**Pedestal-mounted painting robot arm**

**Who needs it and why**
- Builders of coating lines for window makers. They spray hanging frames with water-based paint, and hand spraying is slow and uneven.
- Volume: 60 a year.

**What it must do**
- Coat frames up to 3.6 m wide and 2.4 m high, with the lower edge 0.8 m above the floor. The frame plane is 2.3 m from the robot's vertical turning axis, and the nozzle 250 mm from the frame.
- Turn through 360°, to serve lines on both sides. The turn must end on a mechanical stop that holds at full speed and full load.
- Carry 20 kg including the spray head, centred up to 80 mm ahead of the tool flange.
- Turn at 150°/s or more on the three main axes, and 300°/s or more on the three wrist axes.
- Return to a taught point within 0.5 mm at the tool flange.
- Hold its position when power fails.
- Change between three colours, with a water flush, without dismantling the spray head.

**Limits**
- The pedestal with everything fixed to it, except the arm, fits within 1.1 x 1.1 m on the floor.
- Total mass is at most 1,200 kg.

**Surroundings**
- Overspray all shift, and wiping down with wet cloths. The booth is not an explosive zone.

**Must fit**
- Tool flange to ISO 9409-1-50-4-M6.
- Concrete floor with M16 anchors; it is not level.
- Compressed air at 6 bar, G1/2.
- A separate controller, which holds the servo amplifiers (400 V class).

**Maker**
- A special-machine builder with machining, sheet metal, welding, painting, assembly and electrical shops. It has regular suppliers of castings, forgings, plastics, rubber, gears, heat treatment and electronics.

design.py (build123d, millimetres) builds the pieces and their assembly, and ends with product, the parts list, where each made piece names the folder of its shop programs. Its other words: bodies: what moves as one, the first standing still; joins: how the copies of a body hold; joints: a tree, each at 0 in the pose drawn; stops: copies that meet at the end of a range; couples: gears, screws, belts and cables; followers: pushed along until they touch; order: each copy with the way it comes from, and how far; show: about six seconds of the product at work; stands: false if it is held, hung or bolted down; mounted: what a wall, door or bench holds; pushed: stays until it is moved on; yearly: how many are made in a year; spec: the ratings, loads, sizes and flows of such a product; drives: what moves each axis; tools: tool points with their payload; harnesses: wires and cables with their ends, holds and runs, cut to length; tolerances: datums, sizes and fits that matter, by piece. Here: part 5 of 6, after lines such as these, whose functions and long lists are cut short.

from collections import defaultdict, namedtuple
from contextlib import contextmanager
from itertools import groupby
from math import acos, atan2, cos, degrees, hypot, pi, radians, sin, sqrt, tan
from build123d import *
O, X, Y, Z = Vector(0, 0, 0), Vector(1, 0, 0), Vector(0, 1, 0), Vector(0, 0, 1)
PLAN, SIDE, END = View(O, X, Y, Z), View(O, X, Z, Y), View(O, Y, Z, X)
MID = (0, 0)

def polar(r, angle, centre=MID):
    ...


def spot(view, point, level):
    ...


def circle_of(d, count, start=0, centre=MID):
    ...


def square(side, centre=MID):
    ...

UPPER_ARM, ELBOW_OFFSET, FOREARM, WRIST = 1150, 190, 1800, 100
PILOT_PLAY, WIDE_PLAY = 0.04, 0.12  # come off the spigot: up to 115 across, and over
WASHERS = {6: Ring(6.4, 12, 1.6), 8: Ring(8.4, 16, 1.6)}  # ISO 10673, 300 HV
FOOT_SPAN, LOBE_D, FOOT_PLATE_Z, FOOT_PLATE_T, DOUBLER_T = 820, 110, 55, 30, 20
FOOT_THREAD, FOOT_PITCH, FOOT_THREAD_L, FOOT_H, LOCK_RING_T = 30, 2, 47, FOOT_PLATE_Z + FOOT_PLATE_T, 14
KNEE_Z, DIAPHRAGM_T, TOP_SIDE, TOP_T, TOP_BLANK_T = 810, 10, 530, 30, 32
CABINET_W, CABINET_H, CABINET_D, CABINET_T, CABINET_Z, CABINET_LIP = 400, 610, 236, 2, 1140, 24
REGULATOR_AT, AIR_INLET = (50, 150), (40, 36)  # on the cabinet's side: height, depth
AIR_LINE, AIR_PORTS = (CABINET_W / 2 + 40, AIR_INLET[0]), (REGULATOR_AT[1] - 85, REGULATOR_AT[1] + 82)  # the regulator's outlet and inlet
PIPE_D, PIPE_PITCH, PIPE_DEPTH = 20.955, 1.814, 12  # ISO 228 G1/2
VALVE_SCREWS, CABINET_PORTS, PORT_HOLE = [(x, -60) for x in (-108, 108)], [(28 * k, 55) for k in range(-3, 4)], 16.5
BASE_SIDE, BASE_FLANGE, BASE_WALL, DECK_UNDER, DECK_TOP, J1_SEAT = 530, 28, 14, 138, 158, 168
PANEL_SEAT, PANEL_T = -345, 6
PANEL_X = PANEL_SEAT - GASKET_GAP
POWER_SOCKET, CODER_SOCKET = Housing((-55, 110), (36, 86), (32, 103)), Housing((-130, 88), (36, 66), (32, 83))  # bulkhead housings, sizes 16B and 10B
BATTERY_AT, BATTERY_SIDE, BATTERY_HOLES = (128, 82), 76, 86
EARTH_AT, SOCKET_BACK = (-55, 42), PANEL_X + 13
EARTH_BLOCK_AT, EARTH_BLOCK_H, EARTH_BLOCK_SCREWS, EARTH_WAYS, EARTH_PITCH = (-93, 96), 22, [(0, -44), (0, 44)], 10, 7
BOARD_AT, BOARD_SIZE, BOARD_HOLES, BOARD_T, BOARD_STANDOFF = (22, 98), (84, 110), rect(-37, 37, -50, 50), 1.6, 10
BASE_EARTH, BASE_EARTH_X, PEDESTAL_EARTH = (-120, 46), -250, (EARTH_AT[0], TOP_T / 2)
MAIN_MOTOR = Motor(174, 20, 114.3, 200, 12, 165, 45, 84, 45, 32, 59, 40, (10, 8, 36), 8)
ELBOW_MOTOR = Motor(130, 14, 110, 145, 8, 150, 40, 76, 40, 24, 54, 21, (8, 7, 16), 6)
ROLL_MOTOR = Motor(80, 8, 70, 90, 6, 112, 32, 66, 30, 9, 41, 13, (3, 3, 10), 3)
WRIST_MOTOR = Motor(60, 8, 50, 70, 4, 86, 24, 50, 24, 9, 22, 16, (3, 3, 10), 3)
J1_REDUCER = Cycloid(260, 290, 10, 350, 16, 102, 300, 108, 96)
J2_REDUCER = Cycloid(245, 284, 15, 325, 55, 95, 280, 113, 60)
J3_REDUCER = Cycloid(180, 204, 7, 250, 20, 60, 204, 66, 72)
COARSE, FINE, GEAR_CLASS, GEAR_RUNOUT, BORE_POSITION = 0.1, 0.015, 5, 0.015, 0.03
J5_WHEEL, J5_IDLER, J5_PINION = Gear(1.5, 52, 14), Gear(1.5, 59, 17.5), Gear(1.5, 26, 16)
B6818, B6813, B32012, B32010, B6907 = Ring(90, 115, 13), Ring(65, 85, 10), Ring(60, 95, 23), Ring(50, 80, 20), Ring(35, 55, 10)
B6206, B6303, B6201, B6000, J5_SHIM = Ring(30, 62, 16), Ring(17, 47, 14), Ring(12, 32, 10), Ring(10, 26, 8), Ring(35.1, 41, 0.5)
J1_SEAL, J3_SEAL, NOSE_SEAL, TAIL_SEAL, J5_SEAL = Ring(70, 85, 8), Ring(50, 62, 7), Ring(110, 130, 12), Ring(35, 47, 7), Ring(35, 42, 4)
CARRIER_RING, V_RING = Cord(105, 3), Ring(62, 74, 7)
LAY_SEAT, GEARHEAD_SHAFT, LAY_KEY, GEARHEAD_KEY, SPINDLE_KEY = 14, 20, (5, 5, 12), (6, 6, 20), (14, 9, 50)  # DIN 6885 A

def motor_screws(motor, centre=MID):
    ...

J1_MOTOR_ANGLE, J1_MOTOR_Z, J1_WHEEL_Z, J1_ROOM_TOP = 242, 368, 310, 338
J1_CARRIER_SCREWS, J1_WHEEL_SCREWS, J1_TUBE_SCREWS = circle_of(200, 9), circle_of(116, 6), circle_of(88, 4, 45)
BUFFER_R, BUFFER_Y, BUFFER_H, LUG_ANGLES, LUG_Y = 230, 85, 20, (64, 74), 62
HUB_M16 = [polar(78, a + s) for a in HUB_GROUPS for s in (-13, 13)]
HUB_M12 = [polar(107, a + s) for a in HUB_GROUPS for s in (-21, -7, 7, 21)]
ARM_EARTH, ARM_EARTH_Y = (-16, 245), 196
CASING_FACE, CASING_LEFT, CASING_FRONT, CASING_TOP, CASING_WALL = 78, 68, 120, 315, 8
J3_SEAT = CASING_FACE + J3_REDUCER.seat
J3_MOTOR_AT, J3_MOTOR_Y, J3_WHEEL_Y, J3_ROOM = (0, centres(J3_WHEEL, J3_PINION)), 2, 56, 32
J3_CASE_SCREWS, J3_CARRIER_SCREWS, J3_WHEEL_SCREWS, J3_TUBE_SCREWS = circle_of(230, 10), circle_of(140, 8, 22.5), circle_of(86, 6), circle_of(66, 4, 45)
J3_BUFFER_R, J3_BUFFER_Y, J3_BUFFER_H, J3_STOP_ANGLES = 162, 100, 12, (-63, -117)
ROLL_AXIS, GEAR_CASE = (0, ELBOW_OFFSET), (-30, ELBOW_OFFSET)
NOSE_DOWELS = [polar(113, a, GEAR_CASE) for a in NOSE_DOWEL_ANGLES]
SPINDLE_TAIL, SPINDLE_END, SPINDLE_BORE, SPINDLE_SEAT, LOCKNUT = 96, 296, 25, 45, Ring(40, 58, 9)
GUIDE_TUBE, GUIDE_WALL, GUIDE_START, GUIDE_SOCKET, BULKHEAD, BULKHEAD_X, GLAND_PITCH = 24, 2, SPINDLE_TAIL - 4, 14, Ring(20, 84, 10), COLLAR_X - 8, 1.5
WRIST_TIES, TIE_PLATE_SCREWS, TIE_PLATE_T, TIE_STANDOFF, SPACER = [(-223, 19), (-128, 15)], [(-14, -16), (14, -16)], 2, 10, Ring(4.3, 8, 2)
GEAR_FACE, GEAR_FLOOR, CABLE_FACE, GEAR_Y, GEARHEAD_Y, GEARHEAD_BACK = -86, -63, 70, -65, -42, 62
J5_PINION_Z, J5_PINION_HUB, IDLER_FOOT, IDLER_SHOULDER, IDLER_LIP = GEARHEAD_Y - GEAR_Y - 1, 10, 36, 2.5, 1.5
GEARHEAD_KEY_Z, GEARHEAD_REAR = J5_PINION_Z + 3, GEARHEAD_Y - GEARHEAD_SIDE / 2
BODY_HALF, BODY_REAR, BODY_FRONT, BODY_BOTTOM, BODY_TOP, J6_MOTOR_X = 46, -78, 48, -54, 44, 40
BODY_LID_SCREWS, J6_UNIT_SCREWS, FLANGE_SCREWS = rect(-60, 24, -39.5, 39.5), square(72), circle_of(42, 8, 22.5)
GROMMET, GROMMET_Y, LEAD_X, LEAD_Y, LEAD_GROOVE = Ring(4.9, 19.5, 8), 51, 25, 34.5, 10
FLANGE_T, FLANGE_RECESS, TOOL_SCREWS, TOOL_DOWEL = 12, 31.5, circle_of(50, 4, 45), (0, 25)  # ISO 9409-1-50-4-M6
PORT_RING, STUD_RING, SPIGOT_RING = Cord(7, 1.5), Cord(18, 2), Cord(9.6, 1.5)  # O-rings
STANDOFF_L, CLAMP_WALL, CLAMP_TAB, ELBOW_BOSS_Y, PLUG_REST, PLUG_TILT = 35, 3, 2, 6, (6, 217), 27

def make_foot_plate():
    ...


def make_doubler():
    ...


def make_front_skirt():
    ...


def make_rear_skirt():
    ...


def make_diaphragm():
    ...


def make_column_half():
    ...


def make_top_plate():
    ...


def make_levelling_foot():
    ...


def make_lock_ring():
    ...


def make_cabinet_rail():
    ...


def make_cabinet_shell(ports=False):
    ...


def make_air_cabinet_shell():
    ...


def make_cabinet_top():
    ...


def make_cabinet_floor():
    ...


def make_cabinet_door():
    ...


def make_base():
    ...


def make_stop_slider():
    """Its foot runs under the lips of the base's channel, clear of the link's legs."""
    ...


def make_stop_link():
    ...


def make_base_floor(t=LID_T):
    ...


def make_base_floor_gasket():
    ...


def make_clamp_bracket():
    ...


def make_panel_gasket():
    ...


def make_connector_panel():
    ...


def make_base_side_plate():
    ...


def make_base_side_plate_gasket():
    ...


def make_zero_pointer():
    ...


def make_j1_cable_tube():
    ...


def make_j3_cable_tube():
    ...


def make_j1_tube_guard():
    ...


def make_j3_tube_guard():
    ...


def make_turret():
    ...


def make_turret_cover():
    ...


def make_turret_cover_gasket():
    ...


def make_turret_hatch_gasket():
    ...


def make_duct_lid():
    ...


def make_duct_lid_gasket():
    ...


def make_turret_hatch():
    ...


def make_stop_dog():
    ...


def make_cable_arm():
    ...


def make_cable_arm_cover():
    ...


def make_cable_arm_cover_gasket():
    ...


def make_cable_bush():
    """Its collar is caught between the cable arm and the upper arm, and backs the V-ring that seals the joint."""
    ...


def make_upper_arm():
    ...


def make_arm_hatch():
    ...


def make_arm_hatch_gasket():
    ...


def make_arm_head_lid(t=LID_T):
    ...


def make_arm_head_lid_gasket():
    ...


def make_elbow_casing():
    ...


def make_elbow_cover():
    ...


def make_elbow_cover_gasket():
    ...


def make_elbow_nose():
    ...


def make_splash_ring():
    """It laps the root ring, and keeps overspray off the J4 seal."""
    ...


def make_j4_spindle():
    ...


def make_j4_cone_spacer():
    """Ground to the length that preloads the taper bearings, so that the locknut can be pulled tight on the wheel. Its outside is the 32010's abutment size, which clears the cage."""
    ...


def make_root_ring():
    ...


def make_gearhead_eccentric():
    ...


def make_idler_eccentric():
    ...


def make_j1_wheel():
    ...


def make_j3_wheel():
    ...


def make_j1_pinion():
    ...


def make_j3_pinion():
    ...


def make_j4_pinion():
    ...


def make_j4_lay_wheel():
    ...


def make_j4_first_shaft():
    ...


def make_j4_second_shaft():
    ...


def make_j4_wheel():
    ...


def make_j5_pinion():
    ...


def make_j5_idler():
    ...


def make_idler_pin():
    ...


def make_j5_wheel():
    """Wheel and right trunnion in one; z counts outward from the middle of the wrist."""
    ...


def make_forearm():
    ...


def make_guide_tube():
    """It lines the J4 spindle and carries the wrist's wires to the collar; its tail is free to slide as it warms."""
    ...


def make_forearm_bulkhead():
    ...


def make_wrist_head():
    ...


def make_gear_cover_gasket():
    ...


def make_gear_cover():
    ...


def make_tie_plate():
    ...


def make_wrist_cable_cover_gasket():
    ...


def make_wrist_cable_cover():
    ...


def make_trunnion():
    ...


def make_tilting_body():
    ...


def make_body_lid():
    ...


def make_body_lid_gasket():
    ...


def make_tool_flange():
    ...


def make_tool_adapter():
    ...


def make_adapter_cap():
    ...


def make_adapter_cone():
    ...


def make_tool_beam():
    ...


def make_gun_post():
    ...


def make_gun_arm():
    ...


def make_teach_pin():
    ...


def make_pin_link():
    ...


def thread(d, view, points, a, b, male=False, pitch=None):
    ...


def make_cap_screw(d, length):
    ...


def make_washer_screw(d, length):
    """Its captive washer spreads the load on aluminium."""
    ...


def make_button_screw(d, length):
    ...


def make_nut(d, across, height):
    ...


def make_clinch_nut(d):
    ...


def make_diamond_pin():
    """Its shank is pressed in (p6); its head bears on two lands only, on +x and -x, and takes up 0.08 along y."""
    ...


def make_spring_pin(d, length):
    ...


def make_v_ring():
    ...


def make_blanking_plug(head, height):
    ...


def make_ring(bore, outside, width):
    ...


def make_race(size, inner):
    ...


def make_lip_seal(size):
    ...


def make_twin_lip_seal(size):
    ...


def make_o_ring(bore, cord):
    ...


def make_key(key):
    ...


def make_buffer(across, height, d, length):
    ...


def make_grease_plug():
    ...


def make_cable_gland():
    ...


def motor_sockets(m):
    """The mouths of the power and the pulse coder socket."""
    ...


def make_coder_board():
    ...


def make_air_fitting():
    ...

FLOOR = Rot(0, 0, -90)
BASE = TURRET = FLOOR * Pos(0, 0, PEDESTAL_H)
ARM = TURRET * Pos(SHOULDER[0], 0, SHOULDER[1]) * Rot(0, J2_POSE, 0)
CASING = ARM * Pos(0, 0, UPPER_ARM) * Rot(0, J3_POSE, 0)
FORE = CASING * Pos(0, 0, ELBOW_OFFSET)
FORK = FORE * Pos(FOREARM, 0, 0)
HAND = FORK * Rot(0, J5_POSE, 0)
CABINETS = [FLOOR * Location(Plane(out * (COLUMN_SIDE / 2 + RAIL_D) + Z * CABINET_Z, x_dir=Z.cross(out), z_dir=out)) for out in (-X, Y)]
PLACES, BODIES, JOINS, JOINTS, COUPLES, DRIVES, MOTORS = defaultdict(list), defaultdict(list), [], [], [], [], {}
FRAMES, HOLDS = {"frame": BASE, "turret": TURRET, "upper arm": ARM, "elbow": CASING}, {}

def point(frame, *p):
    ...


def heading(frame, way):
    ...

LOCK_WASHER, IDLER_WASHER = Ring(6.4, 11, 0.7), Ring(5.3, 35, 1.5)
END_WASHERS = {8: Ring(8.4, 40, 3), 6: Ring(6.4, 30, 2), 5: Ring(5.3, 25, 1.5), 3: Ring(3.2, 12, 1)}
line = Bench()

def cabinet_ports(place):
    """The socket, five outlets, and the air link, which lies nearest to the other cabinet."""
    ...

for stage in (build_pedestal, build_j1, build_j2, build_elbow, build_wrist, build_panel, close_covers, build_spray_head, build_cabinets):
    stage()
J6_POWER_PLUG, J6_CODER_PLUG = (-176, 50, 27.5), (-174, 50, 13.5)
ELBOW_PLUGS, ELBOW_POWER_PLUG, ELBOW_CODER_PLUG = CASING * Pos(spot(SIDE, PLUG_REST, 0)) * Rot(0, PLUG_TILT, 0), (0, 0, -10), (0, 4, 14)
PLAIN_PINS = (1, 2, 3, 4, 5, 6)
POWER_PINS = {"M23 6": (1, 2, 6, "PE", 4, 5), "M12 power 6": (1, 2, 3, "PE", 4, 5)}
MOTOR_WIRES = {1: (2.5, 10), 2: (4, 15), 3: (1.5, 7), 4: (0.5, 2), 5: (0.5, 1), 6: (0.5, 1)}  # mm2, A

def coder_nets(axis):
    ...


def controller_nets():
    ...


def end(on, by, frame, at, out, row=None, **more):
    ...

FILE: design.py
def hold(frame, at, along, **more):
    return {"at": point(frame, at), "along": heading(frame, Vector(along).normalized()), **more}


def led(frame, *points):
    return [point(frame, p) for p in points]


def sleeved(*via):
    return {"via": list(via), "cover": "braid"}


def motor_wires(axis, grade="flex 600 V"):
    size, amps = MOTOR_WIRES[axis]
    return [*[(f"{phase}{axis}", f"{size} mm2 {colour} {grade}", amps) for phase, colour in zip("UVW", ("red", "white", "black"))],
            ("PE", f"{size} mm2 green-yellow {grade}", 0), (f"BRAKE{axis}A", f"AWG22 orange {grade}", 0.3), (f"BRAKE{axis}B", f"AWG22 blue {grade}", 0.3)]


def earth_wire(start, finish, size=4):
    return ["PE", start, finish, f"{size} mm2 green-yellow flex 600 V"]


def coder_cable(axis, kind, d, start, finish, skipped=(0, 0)):
    """Six cores and the screen's drain wire. In a plug that two cables share, the second skips the pins of the first."""
    colours = ("red", "black", "brown", "white", "green", "grey", "clear")
    return {"kind": f"{kind} screened robot cable", "d": d, "from": start, "to": finish,
            "cores": [[net, str(pin + skipped[0]), str(pin + skipped[1]), colour, 0.1 * (pin < 3)] for pin, (net, colour) in enumerate(zip(coder_nets(axis), colours), 1)]}


def j6_lead():
    """The J6 motor's own leads bend into the hollow trunnion, where a grommet grips them. Under the cable cover they lie in a loose coil, which winds and unwinds as the wrist tilts."""
    pins = {str(pin): point(HAND, LEAD_X, LEAD_Y + y, z) for pin, (y, z) in enumerate(circle_of(1.6, 7) + circle_of(4.2, 6), 1)}
    coil = [spot(SIDE, polar(28, angle, (-38, -2)), 94 - angle / 24) for angle in range(90, 451, 45)]
    return {"name": "J6 lead", "after": "@wrist",
            "ends": {"motor": end("Hand motor stator-1", "lead", HAND, (LEAD_X, LEAD_Y, 0), -X, Z, pins=pins),
                     "power": end("Tie plate-1", "Mini-Fit 2x3", FORK, J6_POWER_PLUG, X, Z, mates="Wrist.power 6", fitted_in_place=True),
                     "coder": end("Tie plate-1", "DF11 2x4", FORK, J6_CODER_PLUG, X, Z, mates="Wrist.coder 6", fitted_in_place=True)},
            "holds": {"gearhead": hold(FORK, spot(SIDE, WRIST_TIES[1], 49), (5, 1, 0), tie="Tie plate-1"),
                      "grommet": hold(HAND, (0, GROMMET_Y + GROMMET.width / 2, 0), Y, by="Lead grommet-1")},
            "runs": [["coder", 43, "gearhead"], ["power", 43, "gearhead"], ["motor", 40, "grommet"],
                     ["grommet", 402, *led(FORK, (0, 72, 0), (-12, 88, 16), *coil, (-96, 66, 17)), "gearhead"]],
            "wires": [[net, f"power.{pin}", f"motor.{pin + 7}", wire, amps] for pin, (net, wire, amps) in enumerate(motor_wires(6, "PTFE flex 600 V"), 1)],
            "cables": [coder_cable(6, "3x2x0.08", 2.8, "coder", "motor")]}


def earth_way(number):
    """The mouth of one of the earth block's terminals, counted upward."""
    return spot(END, EARTH_BLOCK_AT, PANEL_X + EARTH_BLOCK_H) + Z * ((number - (EARTH_WAYS + 1) / 2) * EARTH_PITCH)


def arm_harness():
    ends = {"supply": end("Power socket-1", "heavy-duty 40", BASE, spot(END, POWER_SOCKET.at, SOCKET_BACK), X, Z, drawn="Power socket-1", amps=16),
            "block": end("Earth block-1", "spring", BASE, earth_way(6), X, Z, pitch=EARTH_PITCH),
            "wrist power": end("Elbow casing-1", "Mini-Fit 2x6", ELBOW_PLUGS, ELBOW_POWER_PLUG, -X, Z, mates="Wrist.power"),
            "wrist coder": end("Elbow casing-1", "DF11 2x7", ELBOW_PLUGS, ELBOW_CODER_PLUG, -X, Z, mates="Wrist.coder"),
            "arm earth": end("Upper arm-1", "ring M6", ARM, spot(SIDE, ARM_EARTH, ARM_EARTH_Y), Z, Y)}
    for axis, power, coder, exit_way in ((1, "M23 6", "M12 8", heading(TURRET, Z)), (2, "M23 6", "M12 8", heading(TURRET, -X)),
                                         (3, "M12 power 6", "M12 8", heading(CASING, -X)), (4, "Mini-Fit 2x3", "JST XH 7", None)):
        m, place, stator, encoder = MOTORS[f"J{axis}"]
        ends[f"power {axis}"] = end(stator, power, place, motor_sockets(m)[0], X, Y if axis == 1 else Z, **({"exit": exit_way} if exit_way else {}))
        ends[f"coder {axis}"] = end(encoder, coder, place, motor_sockets(m)[1], X, Y)
    wires, cables = [earth_wire("block.7", "arm earth.1", 1.5)], []
    for axis in MOTOR_WIRES:
        power, coder, second = (f"power {axis}", f"coder {axis}", 0) if axis < 5 else ("wrist power", "wrist coder", axis - 5)
        for pin, contact, (net, wire, amps) in zip(PLAIN_PINS, POWER_PINS.get(ends[power]["by"], [p + 6 * second for p in PLAIN_PINS]), motor_wires(axis)):
            wires.append([net, f"block.{axis}" if net == "PE" else f"supply.{6 * axis - 6 + pin}", f"{power}.{contact}", wire, amps])
        ends[f"board {axis}"] = {"board": "Coder board-1", "ref": f"J{axis}", "keyed": "numbered sleeves", "fitted_in_place": True}
        cables.append(coder_cable(axis, "3x2x0.14", 3.4, f"board {axis}", coder, (0, 7 * second)))
    holds = {**{name: clamp for name, clamp in HOLDS.items() if name != "J4"}, "shoulder fork": hold(TURRET, (35, -125, 480), -Z), "elbow fork": hold(CASING, (-75, -150, 215), (0, -1, -1))}
    # Through J1, J2 and J3 the wires lie loose and greased between two clamps, so that each twists by itself; they are clamped untwisted with the joint at mid-travel.
    runs = [sleeved("supply", 240, *led(BASE, (-265, -50, 95)), "base"), sleeved("block", 260, *led(BASE, (-260, -88, 78)), "base"),
            *[[f"board {axis}", 250, *led(BASE, (-255, 35 + 6 * axis, 125 - 10 * axis)), "base"] for axis in MOTOR_WIRES],
            sleeved("base", 180, *led(BASE, (-60, 0, 48), (-12, 0, 66)), "J1 foot"),
            ["J1 foot", 460, *led(BASE, (0, 0, 250), (0, -6, 370)), "J1 head"],
            sleeved("J1 head", 200, *led(TURRET, (-40, -18, 590)), "power 1"),
            ["J1 head", 190, *led(TURRET, (-25, -34, 612), (-70, -30, 595)), "coder 1"],
            sleeved("J1 head", 255, *led(TURRET, (18, -70, 610), (35, -120, 560)), "shoulder fork"),
            sleeved("shoulder fork", 150, *led(TURRET, (48, -116, 430)), "power 2"), ["shoulder fork", 245, *led(TURRET, (50, -155, 410), (125, -195, 415)), "coder 2"],
            sleeved("J1 head", 185, *led(TURRET, (-14, -20, 592), (-54, -4, 602)), "turret"),
            sleeved("turret", 415, *led(TURRET, (-155, 10, 560), (-165, -10, 470), (-152, 0, 405), (-140, 50, 378)), "duct"), sleeved("duct", 240, *led(TURRET, (-82, 250, 376), (-55, 292, 392)), "cable arm"),
            ["cable arm", 475, *led(TURRET, (85, 305, 512), (135, 298, 553), (150, 262, 565)), *led(ARM, (0, 215, 25), (0, 208, 110)), "arm foot"],
            ["arm earth", 150, *led(ARM, (-14, 205, 290), (2, 220, 285)), "arm foot"],
            sleeved("arm foot", 905, *led(ARM, (6, 200, 280), (0, 185, 400), (0, 180, 900)), "arm head"),
            ["arm head", 565, *led(ARM, (2, 204, 1125), (0, 165, 1150)), *led(CASING, (0, 80, 0), (0, -5, 0), (-40, -48, 8), (-86, -44, 70)), "elbow"],
            sleeved("elbow", 155, *led(CASING, (-80, -85, 252)), "elbow fork"),
            sleeved("elbow fork", 295, *led(CASING, (-84, -150, 110), (-80, -100, 30)), "power 3"), ["elbow fork", 300, *led(CASING, (-75, -175, 100), (-48, -170, 10)), "coder 3"],
            sleeved("elbow fork", 200, *led(CASING, (-40, -195, 185), (20, -190, 210)), "power 4"), ["elbow fork", 145, *led(CASING, (-52, -192, 195)), "coder 4"],
            ["elbow", 85, *led(CASING, (-80, -22, 242)), "wrist plugs"], ["wrist plugs", 60, "wrist power"], ["wrist plugs", 70, "wrist coder"]]
    return {"name": "Arm", "after": "@wrist", "ends": ends, "holds": holds, "runs": runs, "wires": wires, "cables": cables}


def wrist_harness():
    """It twists with J4 in the guide tube, between a clamp on the axis and the gland at the collar. Its front ends are fed into the wrist's neck as the wrist goes on."""
    m, place, stator, encoder = MOTORS["J5"]
    ends = {"power": end("Elbow casing-1", "Mini-Fit 2x6", ELBOW_PLUGS, ELBOW_POWER_PLUG, X, Z, mates="Arm.wrist power", fitted_in_place=True),
            "coder": end("Elbow casing-1", "DF11 2x7", ELBOW_PLUGS, ELBOW_CODER_PLUG, X, Z, mates="Arm.wrist coder", fitted_in_place=True),
            "power 5": end(stator, "push-pull 6", place, (m.side / 2, -6, -18), X, Y, after="@wrist"),  # size 1B, 450 V
            "coder 5": end(stator, "M8 8", place, (m.side / 2, -2, -39), X, Y, after="@wrist"),
            "power 6": end("Tie plate-1", "Mini-Fit 2x3", FORK, J6_POWER_PLUG, -X, Z, mates="J6 lead.power", keyed="plug and receptacle", after="@wrist"),
            "coder 6": end("Tie plate-1", "DF11 2x4", FORK, J6_CODER_PLUG, -X, Z, mates="J6 lead.coder", after="@wrist")}
    holds = {"J4": HOLDS["J4"], "gland": hold(FORE, (BULKHEAD_X + BULKHEAD.width + 12, 0, 0), X, by="Cable gland-1"),
             "wrist": hold(FORK, spot(SIDE, WRIST_TIES[0], 50.5), X, tie="Tie plate-1", after="@wrist")}
    runs = [["power", 75, "J4"], ["coder", 80, "J4"], sleeved("J4", 1170, "gland"), sleeved("gland", 365, *led(FORK, (-450, 8, 2), (-345, 32, 16), (-275, 44, 19)), "wrist"),
            ["wrist", 160, *led(FORK, (-182, 58, 2), (-172, 76, -16), (-208, 90, -14)), "power 5"], ["wrist", 175, *led(FORK, (-186, 62, 18), (-184, 90, 14), (-232, 90, 4)), "coder 5"],
            ["wrist", 39, "power 6"], ["wrist", 46, "coder 6"]]
    return {"name": "Wrist", "after": "Cable gland-1", "ends": ends, "holds": holds, "runs": runs,
            "wires": [[net, f"power.{pin + 6 * second}", f"power {axis}.{pin}", wire, amps] for second, axis in enumerate((5, 6)) for pin, (net, wire, amps) in zip(PLAIN_PINS, motor_wires(axis))],
            "cables": [coder_cable(axis, "3x2x0.14", 3.4, "coder", f"coder {axis}", (7 * second, 0)) for second, axis in enumerate((5, 6))]}


def earth_links():
    """From the earth block to the screw terminal of the power socket's PE contact, to the panel and to the base."""
    terminal = spot(END, POWER_SOCKET.at, SOCKET_BACK) + Z * 38
    for name, way, far, contact, length, via in (
            ("Socket earth", EARTH_WAYS, end("Power socket-1", "ferrule", BASE, terminal, X, pins={"PE": point(BASE, terminal)}), "PE", 90, [(-294, -74, 130)]),
            ("Panel earth", 2, end("Earth lock washer-3", "ring M6", BASE, spot(END, EARTH_AT, PANEL_X + LOCK_WASHER.width), Y, X), 1, 160, [(-290, -70, 56), (-315, -18, 40)]),
            ("Base earth", 1, end("Earth lock washer-1", "ring M6", BASE, spot(END, BASE_EARTH, BASE_EARTH_X - LOCK_WASHER.width), Y, -X), 1, 135, [(-285, -70, 42), (-262, -60, 40)])):
        yield {"name": name, "after": "@wrist", "ends": {"block": end("Earth block-1", "spring", BASE, earth_way(way), X), "far": far},
               "runs": [["block", length, *led(BASE, *via), "far"]], "wires": [earth_wire("block.1", f"far.{contact}")]}


def panel_harnesses():
    colours, stud = ["red", "black", "grey", "clear"] + ["white", "green"] * 6, PANEL_X - PANEL_T - LOCK_WASHER.width
    cores = [[net, str(pin), str(pin), colour, {"VIN": 0.6, "GND": 0.3}.get(net, 0)] for pin, (net, colour) in enumerate(zip(controller_nets(), colours), 1)]
    return [{"name": "Coder lead", "after": "Earth nut M6-1",
             "ends": {"socket": end("Coder socket-1", "heavy-duty 18", BASE, spot(END, CODER_SOCKET.at, SOCKET_BACK), X, Z, drawn="Coder socket-1", amps=16), "board": {"board": "Coder board-1", "ref": "J7"}},
             "runs": [["socket", 235, *led(BASE, (-280, -100, 72), (-272, -10, 62)), "board"]],
             "cables": [{"kind": "8x2x0.14 screened cable", "d": 6.5, "from": "socket", "to": "board", "cores": cores}]},
            {"name": "Battery lead", "after": "Earth nut M6-1",
             "ends": {"cells": end("Battery box-1", "lead", BASE, (PANEL_X + 45, BATTERY_AT[0] - (BATTERY_SIDE - 1) / 2, BATTERY_AT[1] + 20), -Y, Z), "board": {"board": "Coder board-1", "ref": "J8"}},
             "runs": [["cells", 85, "board"]], "wires": [["BAT", "cells.1", "board.1", "AWG22 red", 0.01], ["GND", "cells.2", "board.2", "AWG22 black", 0.01]]},
            {"name": "Pedestal bond", "after": "@connector panel",
             "ends": {"panel": end("Earth lock washer-4", "ring M6", BASE, spot(END, EARTH_AT, stud), -Z, -X),
                      "pedestal": end("Earth lock washer-2", "ring M6", BASE * Pos(0, 0, -TOP_T), spot(END, PEDESTAL_EARTH, -TOP_SIDE / 2 - LOCK_WASHER.width), Y, -X)},
             "runs": [["panel", 195, *led(BASE, (-345, -45, -14), (-300, 5, -16)), "pedestal"]], "wires": [["PE", "panel.1", "pedestal.1", "6 mm2 green-yellow flex"]]}]


def single(name, after, kind, a, b, *way):
    return {"name": name, "after": after, "ends": {"a": a, "b": b}, "runs": [["a", *way, "b"]], "cables": [{**kind, "from": "a", "to": "b"}]}


# Air at 6 bar passes the filter regulator to the rear cabinet: proportional regulators set atomising and fan air (2 to 3.5 bar), and valves switch trigger, purge air and the dump pilot.
# The link takes it on to the left cabinet's five pilots: three colours, water and purge. Water and air flush the paint way to the dump outlet, and last through the gun.
# The terminals are IP65 and exhaust into their cabinets, which breathe out under the doors' lips.
# The valves vent when their power fails, and the springs of gun and colour valves then shut.
# The outside hose pack, from the cabinets' outlets and the paint pumps to the fittings of the spray head, is dressed on site and left off
HOSE = {"kind": "PU hose 8x6", "d": 8}


def cabinet_harnesses(k, place):
    valves, foot, top, floor = "Air valve terminal-1" if k == 1 else "Valve terminal-1", VALVE_SCREWS[0][1] - 45, VALVE_SCREWS[0][1] + 45, CABINET_T + 14 - CABINET_H / 2
    cores = (("+24V", "brown", 0.3), ("BUS A", "white", 0), ("0V", "blue", 0.3), ("BUS B", "black", 0))
    lead = {"kind": "4x0.34 screened cable", "d": 5, "cores": [[net, str(pin), str(pin), colour, amps] for pin, (net, colour, amps) in enumerate(cores, 1)]}
    socket, *ports = cabinet_ports(place)
    yield single(f"Valve lead {k}", valves, lead, end(f"Valve socket-{k}", "lead", place, spot(SIDE, socket, floor), Y, X), end(valves, "M12 4", place, spot(SIDE, socket, foot), -Y, X), 150)
    for number, at in enumerate(ports, 6 * k - 5):
        yield single(f"Cabinet hose {number}", valves, HOSE, end(f"Air bulkhead-{number}", "fitting", place, spot(SIDE, at, floor), Y), end(valves, "fitting", place, spot(SIDE, at, foot), -Y), 190)
    if k == 1:
        yield single("Supply hose", valves, HOSE, end("Air elbow-1", "fitting", place, spot(END, AIR_INLET, CABINET_W / 2 - 20), -X), end(valves, "fitting", place, (40, top, 60), Y), 175)


def air_link():
    a, b = [end(f"Air bulkhead-{6 * k}", "fitting", place, spot(SIDE, cabinet_ports(place)[-1], CABINET_T - 14 - CABINET_H / 2), -Y) for k, place in enumerate(CABINETS, 1)]
    return single("Air link", "Cabinet door-2", HOSE, a, b, 480, *led(FLOOR, (-325, 155, 765), (-275, 275, 765), (-155, 325, 765)))


HARNESSES = [arm_harness(), wrist_harness(), j6_lead(), *earth_links(), *panel_harnesses(), *cabinet_harnesses(1, CABINETS[0]), *cabinet_harnesses(2, CABINETS[1]), air_link()]


# ---- Pieces
YELLOW, GREY, BLACK, RUBBER = "#cdd200 paint", "#c8cacc paint", "#161718 paint", ("black rubber", "rubber NBR")
SERVOS = {kind: f"AC servo motor {power} {torque} N m {rpm} rpm 400 V, with absolute encoder and {brake} N m brake"
          for kind, power, torque, rpm, brake in (("Main", "5 kW", 30, 4000, 35), ("Elbow", "2.7 kW", 12, 4000, 12), ("Roll", "750 W", 2, 5000, 2), ("Wrist", "400 W", 1, 5000, 1.2))}
SERVOS["Hand"] = SERVOS["Wrist"] + ", flying leads"
# The J5 gearbox gives 30 N m at the joint's rated torque and 65 at its peak; its pinion then pushes with 1.6 and 3.6 kN, which bend its shaft by 38 and 81 N/mm2.
REDUCERS = {"J1": "hollow cycloidal reducer RV-200C with main bearings, 1960 N m", "J2": "cycloidal reducer RV-320E-129 with main bearings, 3136 N m",
            "J3": "hollow cycloidal reducer RV-120C with main bearings, 1176 N m", "J5": "right-angle hypoid gearbox size 64, ratio 40, 35 N m, 20 mm shaft in taper roller bearings, 2.4 kN radial",
            "J6": "strain wave reducer size 20, ratio 50, with crossed roller bearing"}
PAINT_REGULATOR = "paint pressure regulator with filter and air-piloted dump valve"


def made(material, finish, *names):
    return {name: {"folder": name.lower().replace(" ", "_"), "material": material, "finish": finish} for name in names}


# A bearing, motor, reducer or regulator is bought whole, though it is listed here by its main parts
def unit(name, finish="steel", material="steel", **more):
    return {"bought": name, "finish": finish, "material": material, **more}


def stud(d, length, pitch=None):
    return thread(d, PLAN, [MID], 0, -length, True, pitch)


def shaft_end(m):
    return thread(m.end_screw, PLAN, [MID], m.reach, m.reach - 2.5 * m.end_screw)

def seated(view, at, level, position=BORE_POSITION):
    return {"at": list(spot(view, at, level)), "position": position}


def gear_case(side, bores):
    """The bores of one half of the J4 gear case are placed from its joint face and its two dowel holes."""
    level = CASING_FRONT + side * 6
    return {"general": "ISO 2768-mK", "datums": [[CASING_FRONT, *polar(113, 68, GEAR_CASE)], *[[level, *polar(3, 0, at)] for at in NOSE_DOWELS]],
            "features": [{"at": [level, *at], "size": "H7", "position": 0.03} for at in NOSE_DOWELS] + bores}


def placed(piece, shape):
    return [place * shape for place in PLACES[piece]]


PIECES = {
    **made("mild steel S235", GREY, "Foot plate", "Doubler", "Front skirt", "Rear skirt", "Diaphragm", "Column half", "Top plate", "Cabinet rail", "Levelling foot"),
    **made("mild steel S235", "blackened steel", "Lock ring", "J1 cable tube", "J3 cable tube"),
    **made("steel DC01", GREY, "Cabinet shell", "Air cabinet shell", "Cabinet top", "Cabinet floor", "Cabinet door"),
    **made("cast iron", BLACK, "Base"),
    **made("mild steel S235", BLACK, "Connector panel"),
    **made("steel DC01", BLACK, "Base side plate", "Arm hatch", "Base floor", "Clamp bracket"),
    **made("structural steel S355", BLACK, "Zero pointer"),
    **made("stainless steel 304", "stainless steel", "Stop link"),
    **made("steel DC01", "zinc steel", "Tie plate"),
    **made("ductile iron", YELLOW, "Turret", "Upper arm", "Stop dog"),
    **made("steel DC01", YELLOW, "Duct lid", "Turret hatch", "Arm head lid"),
    **made("aluminium A356", YELLOW, "Turret cover", "Cable arm", "Cable arm cover", "Elbow casing", "Elbow cover", "Elbow nose", "Forearm", "Wrist head", "Wrist cable cover"),
    **made("aluminium 5052-H32", YELLOW, "Gear cover", "Body lid"),
    **made("aluminium 6061-T6", YELLOW, "Tilting body", "Splash ring"),
    **made("steel C45", YELLOW, "Root ring"),
    **made("acetal (POM)", "black plastic", "Cable bush", "J1 tube guard", "J3 tube guard", "Guide tube"),
    **made("rubber NBR", "black rubber", "Panel gasket", "Turret cover gasket", "Turret hatch gasket", "Cable arm cover gasket", "Arm hatch gasket"),
    **made("rubber NBR", "black rubber", "Arm head lid gasket", "Elbow cover gasket", "Gear cover gasket", "Body lid gasket", "Base floor gasket", "Base side plate gasket", "Duct lid gasket"),
    **made("foam", "black rubber", "Wrist cable cover gasket"),  # closed-cell EPDM
    **made("case-hardening steel 16MnCr5", "steel", "J1 wheel", "J1 pinion", "J3 wheel", "J3 pinion", "J4 pinion", "J4 lay wheel", "J4 first shaft", "J4 second shaft", "J4 wheel", "J5 pinion", "J5 idler", "J5 wheel"),
    **made("alloy steel 42CrMo4", "blackened steel", "J4 spindle", "Idler pin", "Trunnion", "Tool flange", "Stop slider"),
    **made("steel C45", "steel", "J4 cone spacer", "Gearhead eccentric", "Idler eccentric"),
    **made("aluminium 6061-T6", "aluminium", "Tool adapter", "Adapter cap", "Adapter cone", "Tool beam", "Gun post", "Gun arm", "Pin link", "Teach pin", "Forearm bulkhead"),
    **made("FR4", "green plastic", "Coder board"),
    "Cap screw M3x8": {"bought": "ISO4762 M3x8"},
    "Cap screw M3x16": {"bought": "ISO4762 M3x16"},
    "Cap screw M4x16": {"bought": "ISO4762 M4x16"},
    "Cap screw M4x30": {"bought": "ISO4762 M4x30"},
    "Cap screw M5x20": {"bought": "ISO4762 M5x20"},
    "Cap screw M5x35": {"bought": "ISO4762 M5x35"},
    "Cap screw M6x12": {"bought": "ISO4762 M6x12"},
    "Cap screw M6x16": {"bought": "ISO4762 M6x16"},
    "Cap screw M6x20": {"bought": "ISO4762 M6x20"},
    "Cap screw M6x25": {"bought": "ISO4762 M6x25"},
    "Cap screw M8x25": {"bought": "ISO4762 M8x25"},
    "Cap screw M8x30": {"bought": "ISO4762 M8x30"},
    "Cap screw M10x60": {"bought": "ISO4762 M10x60"},
    "Cap screw M12x35": {"bought": "ISO4762 M12x35"},
    "Cap screw M12x40": {"bought": "ISO4762 M12x40"},
    "Cap screw M12x60": {"bought": "ISO4762 M12x60"},
    "Cap screw M16x50": {"bought": "ISO4762 M16x50"},
    "Cap screw M20x60": {"bought": "ISO4762 M20x60"},
    "Cap screw M3x8, thread lock": {"bought": "ISO4762 M3x8"},
    "Cap screw M6x16, thread lock": {"bought": "ISO4762 M6x16"},
    "Cap screw M6x20, thread lock": {"bought": "ISO4762 M6x20"},
    "Cap screw M8x20, thread lock": {"bought": "ISO4762 M8x20"},
    "Cap screw M8x90, thread lock": {"bought": "ISO4762 M8x90"},
    "Button screw M5x10, thread lock": {"bought": "ISO7380 M5x10"},
    "Earth nut M6": {"bought": "ISO4032 M6"},
    "Clinch nut M4": {"bought": "CLINCH M4"},
    "Clinch nut M6": {"bought": "CLINCH M6"},
    "Earth screw M6x16": {"bought": "ISO4762 M6x16"},
    "Button screw M4x8": {"bought": "ISO7380 M4x8"},
    "Button screw M4x10": {"bought": "ISO7380 M4x10"},
    "Button screw M4x16": {"bought": "ISO7380 M4x16"},
    "Washer M20": {"bought": "ISO7089 M20"},
    "Washer screw M8x30": unit("socket cap screw M8 x 30 with captive washer, ISO 10644", threads=stud(8, 30 - WASHERS[8].width)),
    "Washer screw M6x30": unit("socket cap screw M6 x 30 with captive washer, ISO 10644", threads=stud(6, 30 - WASHERS[6].width)),
    "Dowel 6x16": {"bought": "ISO2338 6x16"},
    "End washer M8": unit("large washer 8.4x40x3"),
    "End washer M6": unit("large washer 6.4x30x2"),
    "End washer M5": unit("large washer 5.3x25x1.5"),
    "End washer M3": unit("large washer 3.2x12x1"),
    "Idler washer": unit("large washer 5.3x35x1.5"),
    "Key 10x8x36": unit("parallel key DIN 6885 A 10x8x36"),
    "Key 14x9x50": unit("parallel key DIN 6885 A 14x9x50"),
    "Key 8x7x16": unit("parallel key DIN 6885 A 8x7x16"),
    "Key 3x3x10": unit("parallel key DIN 6885 A 3x3x10"),
    "Key 5x5x12": unit("parallel key DIN 6885 A 5x5x12"),
    "Key 6x6x20": unit("parallel key DIN 6885 A 6x6x20"),
    "Bearing 6818 inner ring": unit("sealed ball bearing 6818 90x115x13"),
    "Bearing 6818 outer ring": unit("sealed ball bearing 6818 90x115x13"),
    "Bearing 6813 inner ring": unit("sealed ball bearing 6813 65x85x10"),
    "Bearing 6813 outer ring": unit("sealed ball bearing 6813 65x85x10"),
    "Bearing 32012 inner ring": unit("tapered roller bearing 32012 60x95x23"),
    "Bearing 32012 outer ring": unit("tapered roller bearing 32012 60x95x23"),
    "Bearing 32010 inner ring": unit("tapered roller bearing 32010 50x80x20"),
    "Bearing 32010 outer ring": unit("tapered roller bearing 32010 50x80x20"),
    "Bearing 6907 inner ring": unit("sealed ball bearing 6907 35x55x10"),
    "Bearing 6907 outer ring": unit("sealed ball bearing 6907 35x55x10"),
    "Bearing 6206 inner ring": unit("sealed ball bearing 6206 30x62x16"),
    "Bearing 6206 outer ring": unit("sealed ball bearing 6206 30x62x16"),
    "Bearing 6303 inner ring": unit("sealed ball bearing 6303 17x47x14"),
    "Bearing 6303 outer ring": unit("sealed ball bearing 6303 17x47x14"),
    "Bearing 6201 inner ring": unit("BEARING 6201"),
    "Bearing 6201 outer ring": unit("BEARING 6201"),
    "Bearing 6000 inner ring": unit("BEARING 6000"),
    "Bearing 6000 outer ring": unit("BEARING 6000"),
    "J1 lip seal": unit("shaft seal DIN 3760 70x85x8", *RUBBER),
    "J3 lip seal": unit("shaft seal DIN 3760 50x62x7", *RUBBER),
    "J4 lip seal": unit("shaft seal DIN 3760 110x130x12", *RUBBER),
    "J4 tail seal": unit("shaft seal DIN 3760 35x47x7", *RUBBER),
    "J5 lip seal": unit("twin-lip shaft seal 35x42x4", *RUBBER),
    "J2 V-ring": unit("V-ring seal VA-60", *RUBBER),
    "J1 O-ring": unit("O-ring 295 x 2", *RUBBER),
    "J2 O-ring": unit("O-ring 275 x 2", *RUBBER),
    "J3 O-ring": unit("O-ring 199 x 2", *RUBBER),
    "Carrier O-ring": unit("O-ring 105 x 3", *RUBBER),
    "J1 tube O-ring": unit("O-ring 69 x 2", *RUBBER),
    "J3 tube O-ring": unit("O-ring 49 x 2", *RUBBER),
    "Port O-ring": unit("O-ring 7 x 1.5", "black rubber", "rubber FKM"),
    "Regulator O-ring": unit("O-ring 18 x 2", "black rubber", "rubber FKM"),
    "Spigot O-ring": unit("O-ring 9.5 x 1.5", "black rubber", "rubber FKM"),
    "Blanking plug": unit("rubber blanking plug for an 8 mm hole", *RUBBER),
    "Boss cap": unit("rubber push-in cap 26 for an 8 mm hole", *RUBBER),
    "Lead grommet": unit("slit cable sealing insert 19.5 x 8 for 5 mm", *RUBBER),
    "Diamond pin 6x16": unit("diamond locating pin 6 p6 x 16, head 5.96, hardened"),
    "Spring pin 6x16": unit("slotted spring pin ISO 8752 6 x 16", "blackened steel", "spring steel"),
    "Spring pin 12x36": unit("slotted spring pin ISO 8752 12 x 36", "blackened steel", "spring steel"),
    "J5 shim": unit("laminated shim washer 35 x 41 x 0.5"),
    "Air fitting": unit("push-in fitting M10x1 for 8 mm hose, with sealing ring", "nickel", "brass", threads=stud(10, 8, 1)),
    "J2 buffer": unit("polyurethane buffer 50 x 20, 95 Shore A, M10", "black rubber", "TPU", threads=stud(10, 15)),
    "J3 buffer": unit("polyurethane buffer 30 x 12, 95 Shore A, M6", "black rubber", "TPU", threads=stud(6, 10)),
    "Grease plug": unit("socket screw plug DIN 908 M10x1", "zinc steel", threads=stud(10, 8, 1)),
    "Seal screw M6x8": unit("button head sealing screw M6 x 8, with an O-ring under its head", "stainless steel", "stainless steel 304", threads=stud(6, 8)),
    "Cable gland": unit("cable gland M20x1.5 for 8 to 13 mm", "black plastic", "PA6", threads=stud(BULKHEAD.bore, 8, GLAND_PITCH)),
    "Clamp standoff": unit("hexagon standoff M6 x 35, male-female", "zinc steel", threads=stud(6, 10) + thread(6, PLAN, [MID], STANDOFF_L, STANDOFF_L - 14)),
    "Tie standoff": unit("hexagon standoff M4 x 10, male-female", "zinc steel", threads=stud(4, 8) + thread(4, PLAN, [MID], TIE_STANDOFF, TIE_STANDOFF - 7)),
    "Cable clamp 24": unit("rubber-lined cable clamp DIN 3016, 24 mm", "zinc steel"),
    "Cable clamp 18": unit("rubber-lined cable clamp DIN 3016, 18 mm", "zinc steel"),
    "Cable clamp 12": unit("rubber-lined cable clamp DIN 3016, 12 mm", "zinc steel"),
    "Spacer washer": unit("spacer washer 4.3 x 8 x 2", "zinc steel"),
    "J4 locknut": unit("self-locking shaft nut KM8, M40x1.5", threads=thread(LOCKNUT.bore, PLAN, [MID], 0, LOCKNUT.width, False, 1.5)),
    "Board standoff": unit("hexagon standoff M3 x 10, male-female", "brass", "brass", threads=stud(3, PANEL_T) + thread(3, PLAN, [MID], BOARD_STANDOFF, 2)),
    "Main motor stator": unit(SERVOS["Main"], BLACK, grams=14500),
    "Main motor rotor": unit(SERVOS["Main"], grams=7000, threads=shaft_end(MAIN_MOTOR)),
    "Main motor brake": unit(SERVOS["Main"], "dark grey paint", grams=5500),
    "Main motor encoder": unit(SERVOS["Main"], "#c0281e plastic", "PC", grams=400),
    "Elbow motor stator": unit(SERVOS["Elbow"], BLACK, grams=7200),
    "Elbow motor rotor": unit(SERVOS["Elbow"], grams=3400, threads=shaft_end(ELBOW_MOTOR)),
    "Elbow motor brake": unit(SERVOS["Elbow"], "dark grey paint", grams=2600),
    "Elbow motor encoder": unit(SERVOS["Elbow"], "#c0281e plastic", "PC", grams=350),
    "Roll motor stator": unit(SERVOS["Roll"], BLACK, grams=1700),
    "Roll motor rotor": unit(SERVOS["Roll"], grams=800, threads=shaft_end(ROLL_MOTOR)),
    "Roll motor brake": unit(SERVOS["Roll"], "dark grey paint", grams=700),
    "Roll motor encoder": unit(SERVOS["Roll"], "#c0281e plastic", "PC", grams=200),
    "Wrist motor stator": unit(SERVOS["Wrist"], BLACK, grams=650),
    "Wrist motor rotor": unit(SERVOS["Wrist"], grams=330, threads=shaft_end(WRIST_MOTOR)),
    "Wrist motor brake": unit(SERVOS["Wrist"], "dark grey paint", grams=300),
    "Wrist motor encoder": unit(SERVOS["Wrist"], "#c0281e plastic", "PC", grams=90),
    "Hand motor stator": unit(SERVOS["Hand"], BLACK, grams=650),
    "Hand motor rotor": unit(SERVOS["Hand"], grams=330, threads=shaft_end(WRIST_MOTOR)),
    "Hand motor brake": unit(SERVOS["Hand"], "dark grey paint", grams=300),
    "Hand motor encoder": unit(SERVOS["Hand"], "#c0281e plastic", "PC", grams=90),
    "J1 reducer case": unit(REDUCERS["J1"], BLACK, grams=25000),
    "J1 reducer carrier": unit(REDUCERS["J1"], "blackened steel", grams=30600, threads=thread(16, PLAN, J1_CARRIER_SCREWS, 0, 26)),
    "J1 reducer centre gear": unit(REDUCERS["J1"], grams=3000, threads=thread(8, PLAN, J1_WHEEL_SCREWS, J1_WHEEL_Z - J1_SEAT, J1_WHEEL_Z - J1_SEAT - 12)),
    "J2 reducer case": unit(REDUCERS["J2"], BLACK, grams=16000),
    "J2 reducer carrier": unit(REDUCERS["J2"], "blackened steel", grams=28300, threads=thread(16, PLAN, HUB_M16, 0, 32) + thread(12, PLAN, HUB_M12, 0, 22)),
    "J2 reducer input gear": unit(REDUCERS["J2"], grams=1900),
    "J3 reducer case": unit(REDUCERS["J3"], BLACK, grams=9000),
    "J3 reducer carrier": unit(REDUCERS["J3"], "blackened steel", grams=9500, threads=thread(12, PLAN, J3_CARRIER_SCREWS, 0, 24)),
    "J3 reducer centre gear": unit(REDUCERS["J3"], grams=1400, threads=thread(6, PLAN, J3_WHEEL_SCREWS, J3_SEAT - J3_WHEEL_Y, J3_SEAT - J3_WHEEL_Y - 12)),
    "J5 gearhead case": unit(REDUCERS["J5"], "aluminium", "aluminium", grams=1050, threads=thread(4, END, motor_screws(WRIST_MOTOR, (0, GEARHEAD_Y)), -GEARHEAD_BACK, 10 - GEARHEAD_BACK)
                             + thread(4, PLAN, TIE_PLATE_SCREWS, GEARHEAD_REAR, GEARHEAD_REAR + 9)),
    "J5 gearhead output": unit(REDUCERS["J5"], grams=500, threads=thread(5, PLAN, [MID], J5_PINION_Z + J5_PINION.width - 1, J5_PINION_Z + J5_PINION.width - 13)),
    "J5 gearhead input": unit(REDUCERS["J5"], grams=90),
    "J6 reducer case": unit(REDUCERS["J6"], BLACK, grams=800, threads=thread(4, PLAN, motor_screws(WRIST_MOTOR), 0, 10)),
    "J6 flexspline": unit(REDUCERS["J6"], "blackened steel", grams=420, threads=thread(4, PLAN, FLANGE_SCREWS, WRIST - FLANGE_T - J6_MOTOR_X, WRIST - FLANGE_T - J6_MOTOR_X - 11)),
    "J6 wave generator": unit(REDUCERS["J6"], grams=130),
    "Power socket": unit("heavy-duty bulkhead socket 16B, 40 crimp contacts 16 A 500 V and a leading PE contact", "dark grey paint", "aluminium", grams=260),
    "Coder socket": unit("heavy-duty bulkhead socket 10B, 18 crimp contacts", "dark grey paint", "aluminium", grams=230),
    "Earth block": unit("PE distribution block, 10 push-in terminals 0.5 to 6 mm2", "green plastic", "PA6", grams=55),
    "Battery box": unit("panel battery box with four D cells, 6 V", "black plastic", "ABS", grams=680),
    "Air regulator": unit("air filter regulator G1/2 with gauge and shut-off valve, 6 bar", "aluminium", "aluminium", grams=1900,
                          threads=[thread(PIPE_D, PLAN, [AIR_LINE], port, port + way * PIPE_DEPTH, False, PIPE_PITCH)[0] for port, way in zip(AIR_PORTS, (1, -1))]),
    "Stem adapter": unit("stem adapter G1/2 to 8 mm push-in, with sealing ring", "nickel", "brass", threads=stud(PIPE_D, 9, PIPE_PITCH)),
    "Air elbow": unit("push-in bulkhead elbow for 8 mm hose", "black plastic", "acetal (POM)", threads=stud(16, 20, 1.5)),
    "Air bulkhead": unit("push-in bulkhead union for 8 mm hose", "black plastic", "acetal (POM)", threads=stud(16, 14, 1.5)),
    "Bulkhead nut": unit("thin nut M16x1.5", "nickel", "brass", threads=thread(16, PLAN, [MID], 0, 4, False, 1.5)),
    "Earth lock washer": unit("serrated lock washer DIN 6798 A 6.4", "zinc steel"),
    "Valve socket": unit("M12 panel socket, 4 pins", "nickel", "brass", threads=stud(16, 14, 1.5)),
    "Valve terminal": unit("fieldbus valve terminal IP65, five solenoid valves 24 V 1 W", "aluminium", "aluminium", grams=1600),
    "Air valve terminal": unit("fieldbus valve terminal IP65, two proportional pressure regulators 0 to 6 bar and three solenoid valves 24 V 1 W", "aluminium", "aluminium", grams=2300),
    "Colour valve block": unit("air-piloted colour change valve block, three colour inlets, flushing water and purge air", "#2c302e plastic", "acetal (POM)", grams=650),
    "Paint regulator body": unit(PAINT_REGULATOR, "stainless steel", "stainless steel 316", grams=260, threads=stud(16, 12, 1.5)),
    "Paint regulator valve": unit(PAINT_REGULATOR, "brass", "brass", grams=120),
    "Paint regulator handle": unit(PAINT_REGULATOR, "#a02010 plastic", "PA6", grams=5),
    "Paint regulator bonnet": unit(PAINT_REGULATOR, "black plastic", "acetal (POM)", grams=70),
    "Paint regulator head": unit(PAINT_REGULATOR, "aluminium", "aluminium", grams=200),
    "Paint regulator knob": unit(PAINT_REGULATOR, "black plastic", "PA6", grams=15),
    "Spray gun": unit("automatic air spray gun, manifold mounted, 1.5 nozzle", "stainless steel", "stainless steel 316", grams=680),
}
PIECES["Foot plate"]["threads"] = thread(FOOT_THREAD, PLAN, square(FOOT_SPAN), FOOT_PLATE_T, 0, False, FOOT_PITCH)
PIECES["Levelling foot"]["threads"] = thread(FOOT_THREAD, PLAN, [MID], FOOT_H, FOOT_H - FOOT_THREAD_L, True, FOOT_PITCH)
PIECES["Lock ring"]["threads"] = thread(FOOT_THREAD, PLAN, [MID], LOCK_RING_T, 0, False, FOOT_PITCH)
PIECES["Forearm bulkhead"]["threads"] = thread(BULKHEAD.bore, PLAN, [MID], BULKHEAD.width, 0, False, GLAND_PITCH)

if __name__ == "__main__":
    assembly = Compound(children=[
        *placed("Foot plate", make_foot_plate()),  # Foot plate
        *placed("Doubler", make_doubler()),  # Doubler
        *placed("Front skirt", make_front_skirt()),  # Front skirt
        *placed("Rear skirt", make_rear_skirt()),  # Rear skirt
        *placed("Diaphragm", make_diaphragm()),  # Diaphragm
        *placed("Column half", make_column_half()),  # Column half
        *placed("Top plate", make_top_plate()),  # Top plate
        *placed("Cabinet rail", make_cabinet_rail()),  # Cabinet rail
        *placed("Levelling foot", make_levelling_foot()),  # Levelling foot
        *placed("Lock ring", make_lock_ring()),  # Lock ring
        *placed("J1 cable tube", make_j1_cable_tube()),  # J1 cable tube
        *placed("J3 cable tube", make_j3_cable_tube()),  # J3 cable tube
        *placed("Cabinet shell", make_cabinet_shell()),  # Cabinet shell
        *placed("Air cabinet shell", make_air_cabinet_shell()),  # Air cabinet shell
        *placed("Cabinet top", make_cabinet_top()),  # Cabinet top
        *placed("Cabinet floor", make_cabinet_floor()),  # Cabinet floor
        *placed("Cabinet door", make_cabinet_door()),  # Cabinet door
        *placed("Base", make_base()),  # Base
        *placed("Connector panel", make_connector_panel()),  # Connector panel
        *placed("Base side plate", make_base_side_plate()),  # Base side plate
        *placed("Arm hatch", make_arm_hatch()),  # Arm hatch
        *placed("Zero pointer", make_zero_pointer()),  # Zero pointer
        *placed("Stop slider", make_stop_slider()),  # Stop slider
        *placed("Stop link", make_stop_link()),  # Stop link
        *placed("Base floor", make_base_floor()),  # Base floor
        *placed("Clamp bracket", make_clamp_bracket()),  # Clamp bracket
        *placed("J1 tube guard", make_j1_tube_guard()),  # J1 tube guard
        *placed("J3 tube guard", make_j3_tube_guard()),  # J3 tube guard
        *placed("Base floor gasket", make_base_floor_gasket()),  # Base floor gasket
        *placed("Base side plate gasket", make_base_side_plate_gasket()),  # Base side plate gasket
        *placed("Duct lid gasket", make_duct_lid_gasket()),  # Duct lid gasket
        *placed("Tie plate", make_tie_plate()),  # Tie plate
        *placed("Turret", make_turret()),  # Turret
        *placed("Upper arm", make_upper_arm()),  # Upper arm
        *placed("Stop dog", make_stop_dog()),  # Stop dog
        *placed("Duct lid", make_duct_lid()),  # Duct lid
        *placed("Turret hatch", make_turret_hatch()),  # Turret hatch
        *placed("Arm head lid", make_arm_head_lid()),  # Arm head lid
        *placed("Turret cover", make_turret_cover()),  # Turret cover
        *placed("Cable arm", make_cable_arm()),  # Cable arm
        *placed("Cable arm cover", make_cable_arm_cover()),  # Cable arm cover
        *placed("Elbow casing", make_elbow_casing()),  # Elbow casing
        *placed("Elbow cover", make_elbow_cover()),  # Elbow cover
        *placed("Elbow nose", make_elbow_nose()),  # Elbow nose
        *placed("Forearm", make_forearm()),  # Forearm
        *placed("Guide tube", make_guide_tube()),  # Guide tube
        *placed("Forearm bulkhead", make_forearm_bulkhead()),  # Forearm bulkhead
        *placed("Wrist head", make_wrist_head()),  # Wrist head
        *placed("Wrist cable cover", make_wrist_cable_cover()),  # Wrist cable cover
        *placed("Gear cover", make_gear_cover()),  # Gear cover
        *placed("Body lid", make_body_lid()),  # Body lid
        *placed("Tilting body", make_tilting_body()),  # Tilting body
        *placed("Root ring", make_root_ring()),  # Root ring
        *placed("Splash ring", make_splash_ring()),  # Splash ring
        *placed("Cable bush", make_cable_bush()),  # Cable bush
        *placed("Panel gasket", make_panel_gasket()),  # Panel gasket
        *placed("Turret cover gasket", make_turret_cover_gasket()),  # Turret cover gasket
        *placed("Turret hatch gasket", make_turret_hatch_gasket()),  # Turret hatch gasket
        *placed("Cable arm cover gasket", make_cable_arm_cover_gasket()),  # Cable arm cover gasket
        *placed("Arm hatch gasket", make_arm_hatch_gasket()),  # Arm hatch gasket
        *placed("Arm head lid gasket", make_arm_head_lid_gasket()),  # Arm head lid gasket
        *placed("Elbow cover gasket", make_elbow_cover_gasket()),  # Elbow cover gasket
        *placed("Gear cover gasket", make_gear_cover_gasket()),  # Gear cover gasket
        *placed("Wrist cable cover gasket", make_wrist_cable_cover_gasket()),  # Wrist cable cover gasket
        *placed("Body lid gasket", make_body_lid_gasket()),  # Body lid gasket
        *placed("J1 wheel", make_j1_wheel()),  # J1 wheel
        *placed("J1 pinion", make_j1_pinion()),  # J1 pinion
        *placed("J3 wheel", make_j3_wheel()),  # J3 wheel
        *placed("J3 pinion", make_j3_pinion()),  # J3 pinion
        *placed("J4 pinion", make_j4_pinion()),  # J4 pinion
        *placed("J4 lay wheel", make_j4_lay_wheel()),  # J4 lay wheel
        *placed("J4 first shaft", make_j4_first_shaft()),  # J4 first shaft
        *placed("J4 second shaft", make_j4_second_shaft()),  # J4 second shaft
        *placed("J4 wheel", make_j4_wheel()),  # J4 wheel
        *placed("J5 pinion", make_j5_pinion()),  # J5 pinion
        *placed("J5 idler", make_j5_idler()),  # J5 idler
        *placed("J5 wheel", make_j5_wheel()),  # J5 wheel
        *placed("J4 cone spacer", make_j4_cone_spacer()),  # J4 cone spacer
        *placed("Gearhead eccentric", make_gearhead_eccentric()),  # Gearhead eccentric
        *placed("Idler eccentric", make_idler_eccentric()),  # Idler eccentric
        *placed("J4 spindle", make_j4_spindle()),  # J4 spindle
        *placed("Idler pin", make_idler_pin()),  # Idler pin
        *placed("Trunnion", make_trunnion()),  # Trunnion
        *placed("Tool flange", make_tool_flange()),  # Tool flange
        *placed("Tool adapter", make_tool_adapter()),  # Tool adapter
        *placed("Adapter cap", make_adapter_cap()),  # Adapter cap
        *placed("Adapter cone", make_adapter_cone()),  # Adapter cone
        *placed("Tool beam", make_tool_beam()),  # Tool beam
        *placed("Gun post", make_gun_post()),  # Gun post
        *placed("Gun arm", make_gun_arm()),  # Gun arm
        *placed("Pin link", make_pin_link()),  # Pin link
        *placed("Teach pin", make_teach_pin()),  # Teach pin
        *placed("Coder board", make_coder_board()),  # Coder board
        *placed("Cap screw M3x8", make_cap_screw(3, 8)),  # Cap screw M3x8
        *placed("Cap screw M3x16", make_cap_screw(3, 16)),  # Cap screw M3x16
        *placed("Cap screw M4x16", make_cap_screw(4, 16)),  # Cap screw M4x16
        *placed("Cap screw M4x30", make_cap_screw(4, 30)),  # Cap screw M4x30
        *placed("Cap screw M5x20", make_cap_screw(5, 20)),  # Cap screw M5x20
        *placed("Cap screw M5x35", make_cap_screw(5, 35)),  # Cap screw M5x35
        *placed("Cap screw M6x12", make_cap_screw(6, 12)),  # Cap screw M6x12
        *placed("Cap screw M6x16", make_cap_screw(6, 16)),  # Cap screw M6x16
        *placed("Cap screw M6x20", make_cap_screw(6, 20)),  # Cap screw M6x20
        *placed("Cap screw M6x25", make_cap_screw(6, 25)),  # Cap screw M6x25
        *placed("Cap screw M8x25", make_cap_screw(8, 25)),  # Cap screw M8x25
        *placed("Cap screw M8x30", make_cap_screw(8, 30)),  # Cap screw M8x30
        *placed("Cap screw M10x60", make_cap_screw(10, 60)),  # Cap screw M10x60
        *placed("Cap screw M12x35", make_cap_screw(12, 35)),  # Cap screw M12x35
        *placed("Cap screw M12x40", make_cap_screw(12, 40)),  # Cap screw M12x40
        *placed("Cap screw M12x60", make_cap_screw(12, 60)),  # Cap screw M12x60
        *placed("Cap screw M16x50", make_cap_screw(16, 50)),  # Cap screw M16x50
        *placed("Cap screw M20x60", make_cap_screw(20, 60)),  # Cap screw M20x60
        *placed("Cap screw M3x8, thread lock", make_cap_screw(3, 8)),  # Cap screw M3x8, thread lock
        *placed("Cap screw M6x16, thread lock", make_cap_screw(6, 16)),  # Cap screw M6x16, thread lock
        *placed("Cap screw M6x20, thread lock", make_cap_screw(6, 20)),  # Cap screw M6x20, thread lock
        *placed("Cap screw M8x20, thread lock", make_cap_screw(8, 20)),  # Cap screw M8x20, thread lock
        *placed("Cap screw M8x90, thread lock", make_cap_screw(8, 90)),  # Cap screw M8x90, thread lock
        *placed("Button screw M5x10, thread lock", make_button_screw(5, 10)),  # Button screw M5x10, thread lock
        *placed("Earth nut M6", make_nut(6, 10, 5.2)),  # Earth nut M6
        *placed("Clinch nut M4", make_clinch_nut(4)),  # Clinch nut M4
        *placed("Clinch nut M6", make_clinch_nut(6)),  # Clinch nut M6
        *placed("Earth screw M6x16", make_cap_screw(6, 16)),  # Earth screw M6x16
        *placed("Button screw M4x10", make_button_screw(4, 10)),  # Button screw M4x10
        *placed("Button screw M4x8", make_button_screw(4, 8)),  # Button screw M4x8
        *placed("Button screw M4x16", make_button_screw(4, 16)),  # Button screw M4x16
        *placed("Washer M20", make_ring(21, 37, 3)),  # Washer M20
        *placed("Washer screw M8x30", make_washer_screw(8, 30)),  # Washer screw M8x30
        *placed("Washer screw M6x30", make_washer_screw(6, 30)),  # Washer screw M6x30
        *placed("Dowel 6x16", make_ring(0, 6, 16)),  # Dowel 6x16
        *placed("End washer M8", make_ring(*END_WASHERS[8])),  # End washer M8
        *placed("End washer M6", make_ring(*END_WASHERS[6])),  # End washer M6
        *placed("End washer M5", make_ring(*END_WASHERS[5])),  # End washer M5
        *placed("End washer M3", make_ring(*END_WASHERS[3])),  # End washer M3
        *placed("Idler washer", make_ring(*IDLER_WASHER)),  # Idler washer
        *placed("Key 10x8x36", make_key(MAIN_MOTOR.key)),  # Key 10x8x36
        *placed("Key 14x9x50", make_key(SPINDLE_KEY)),  # Key 14x9x50
        *placed("Key 8x7x16", make_key(ELBOW_MOTOR.key)),  # Key 8x7x16
        *placed("Key 3x3x10", make_key(ROLL_MOTOR.key)),  # Key 3x3x10
        *placed("Key 5x5x12", make_key(LAY_KEY)),  # Key 5x5x12
        *placed("Key 6x6x20", make_key(GEARHEAD_KEY)),  # Key 6x6x20
        *placed("Bearing 6818 inner ring", make_race(B6818, True)),  # Bearing 6818 inner ring
        *placed("Bearing 6818 outer ring", make_race(B6818, False)),  # Bearing 6818 outer ring
        *placed("Bearing 6813 inner ring", make_race(B6813, True)),  # Bearing 6813 inner ring
        *placed("Bearing 6813 outer ring", make_race(B6813, False)),  # Bearing 6813 outer ring
        *placed("Bearing 32012 inner ring", make_race(B32012, True)),  # Bearing 32012 inner ring
        *placed("Bearing 32012 outer ring", make_race(B32012, False)),  # Bearing 32012 outer ring
        *placed("Bearing 32010 inner ring", make_race(B32010, True)),  # Bearing 32010 inner ring
        *placed("Bearing 32010 outer ring", make_race(B32010, False)),  # Bearing 32010 outer ring
        *placed("Bearing 6907 inner ring", make_race(B6907, True)),  # Bearing 6907 inner ring
        *placed("Bearing 6907 outer ring", make_race(B6907, False)),  # Bearing 6907 outer ring
        *placed("Bearing 6206 inner ring", make_race(B6206, True)),  # Bearing 6206 inner ring
        *placed("Bearing 6206 outer ring", make_race(B6206, False)),  # Bearing 6206 outer ring
        *placed("Bearing 6303 inner ring", make_race(B6303, True)),  # Bearing 6303 inner ring
        *placed("Bearing 6303 outer ring", make_race(B6303, False)),  # Bearing 6303 outer ring
        *placed("Bearing 6201 inner ring", make_race(B6201, True)),  # Bearing 6201 inner ring
        *placed("Bearing 6201 outer ring", make_race(B6201, False)),  # Bearing 6201 outer ring
        *placed("Bearing 6000 inner ring", make_race(B6000, True)),  # Bearing 6000 inner ring
        *placed("Bearing 6000 outer ring", make_race(B6000, False)),  # Bearing 6000 outer ring
        *placed("J1 lip seal", make_lip_seal(J1_SEAL)),  # J1 lip seal
        *placed("J3 lip seal", make_lip_seal(J3_SEAL)),  # J3 lip seal
        *placed("J4 lip seal", make_lip_seal(NOSE_SEAL)),  # J4 lip seal
        *placed("J4 tail seal", make_lip_seal(TAIL_SEAL)),  # J4 tail seal
        *placed("J5 lip seal", make_twin_lip_seal(J5_SEAL)),  # J5 lip seal
        *placed("J2 V-ring", make_v_ring()),  # J2 V-ring
        *placed("J1 O-ring", make_o_ring(J1_REDUCER.pilot - 3.2, 2)),  # J1 O-ring
        *placed("J2 O-ring", make_o_ring(J2_REDUCER.pilot - 3.2, 2)),  # J2 O-ring
        *placed("J3 O-ring", make_o_ring(J3_REDUCER.pilot - 3.2, 2)),  # J3 O-ring
        *placed("Carrier O-ring", make_o_ring(*CARRIER_RING)),  # Carrier O-ring
        *placed("J1 tube O-ring", make_o_ring(J1_SEAL.bore - PILOT_PLAY, 2)),  # J1 tube O-ring
        *placed("J3 tube O-ring", make_o_ring(J3_SEAL.bore - PILOT_PLAY, 2)),  # J3 tube O-ring
        *placed("Port O-ring", make_o_ring(*PORT_RING)),  # Port O-ring
        *placed("Regulator O-ring", make_o_ring(*STUD_RING)),  # Regulator O-ring
        *placed("Spigot O-ring", make_o_ring(*SPIGOT_RING)),  # Spigot O-ring
        *placed("Blanking plug", make_blanking_plug(13, 2)),  # Blanking plug
        *placed("Boss cap", make_blanking_plug(26, 4)),  # Boss cap
        *placed("Lead grommet", make_ring(*GROMMET)),  # Lead grommet
        *placed("Diamond pin 6x16", make_diamond_pin()),  # Diamond pin 6x16
        *placed("Spring pin 6x16", make_spring_pin(6, 16)),  # Spring pin 6x16
        *placed("Spring pin 12x36", make_spring_pin(12, 36)),  # Spring pin 12x36
        *placed("J5 shim", make_ring(*J5_SHIM)),  # J5 shim
        *placed("Air fitting", make_air_fitting()),  # Air fitting
        *placed("J2 buffer", make_buffer(50, BUFFER_H, 10, 15)),  # J2 buffer
        *placed("J3 buffer", make_buffer(30, J3_BUFFER_H, 6, 10)),  # J3 buffer
        *placed("Grease plug", make_grease_plug()),  # Grease plug
        *placed("Seal screw M6x8", make_button_screw(6, 8)),  # Seal screw M6x8
        *placed("Cable gland", make_cable_gland()),  # Cable gland
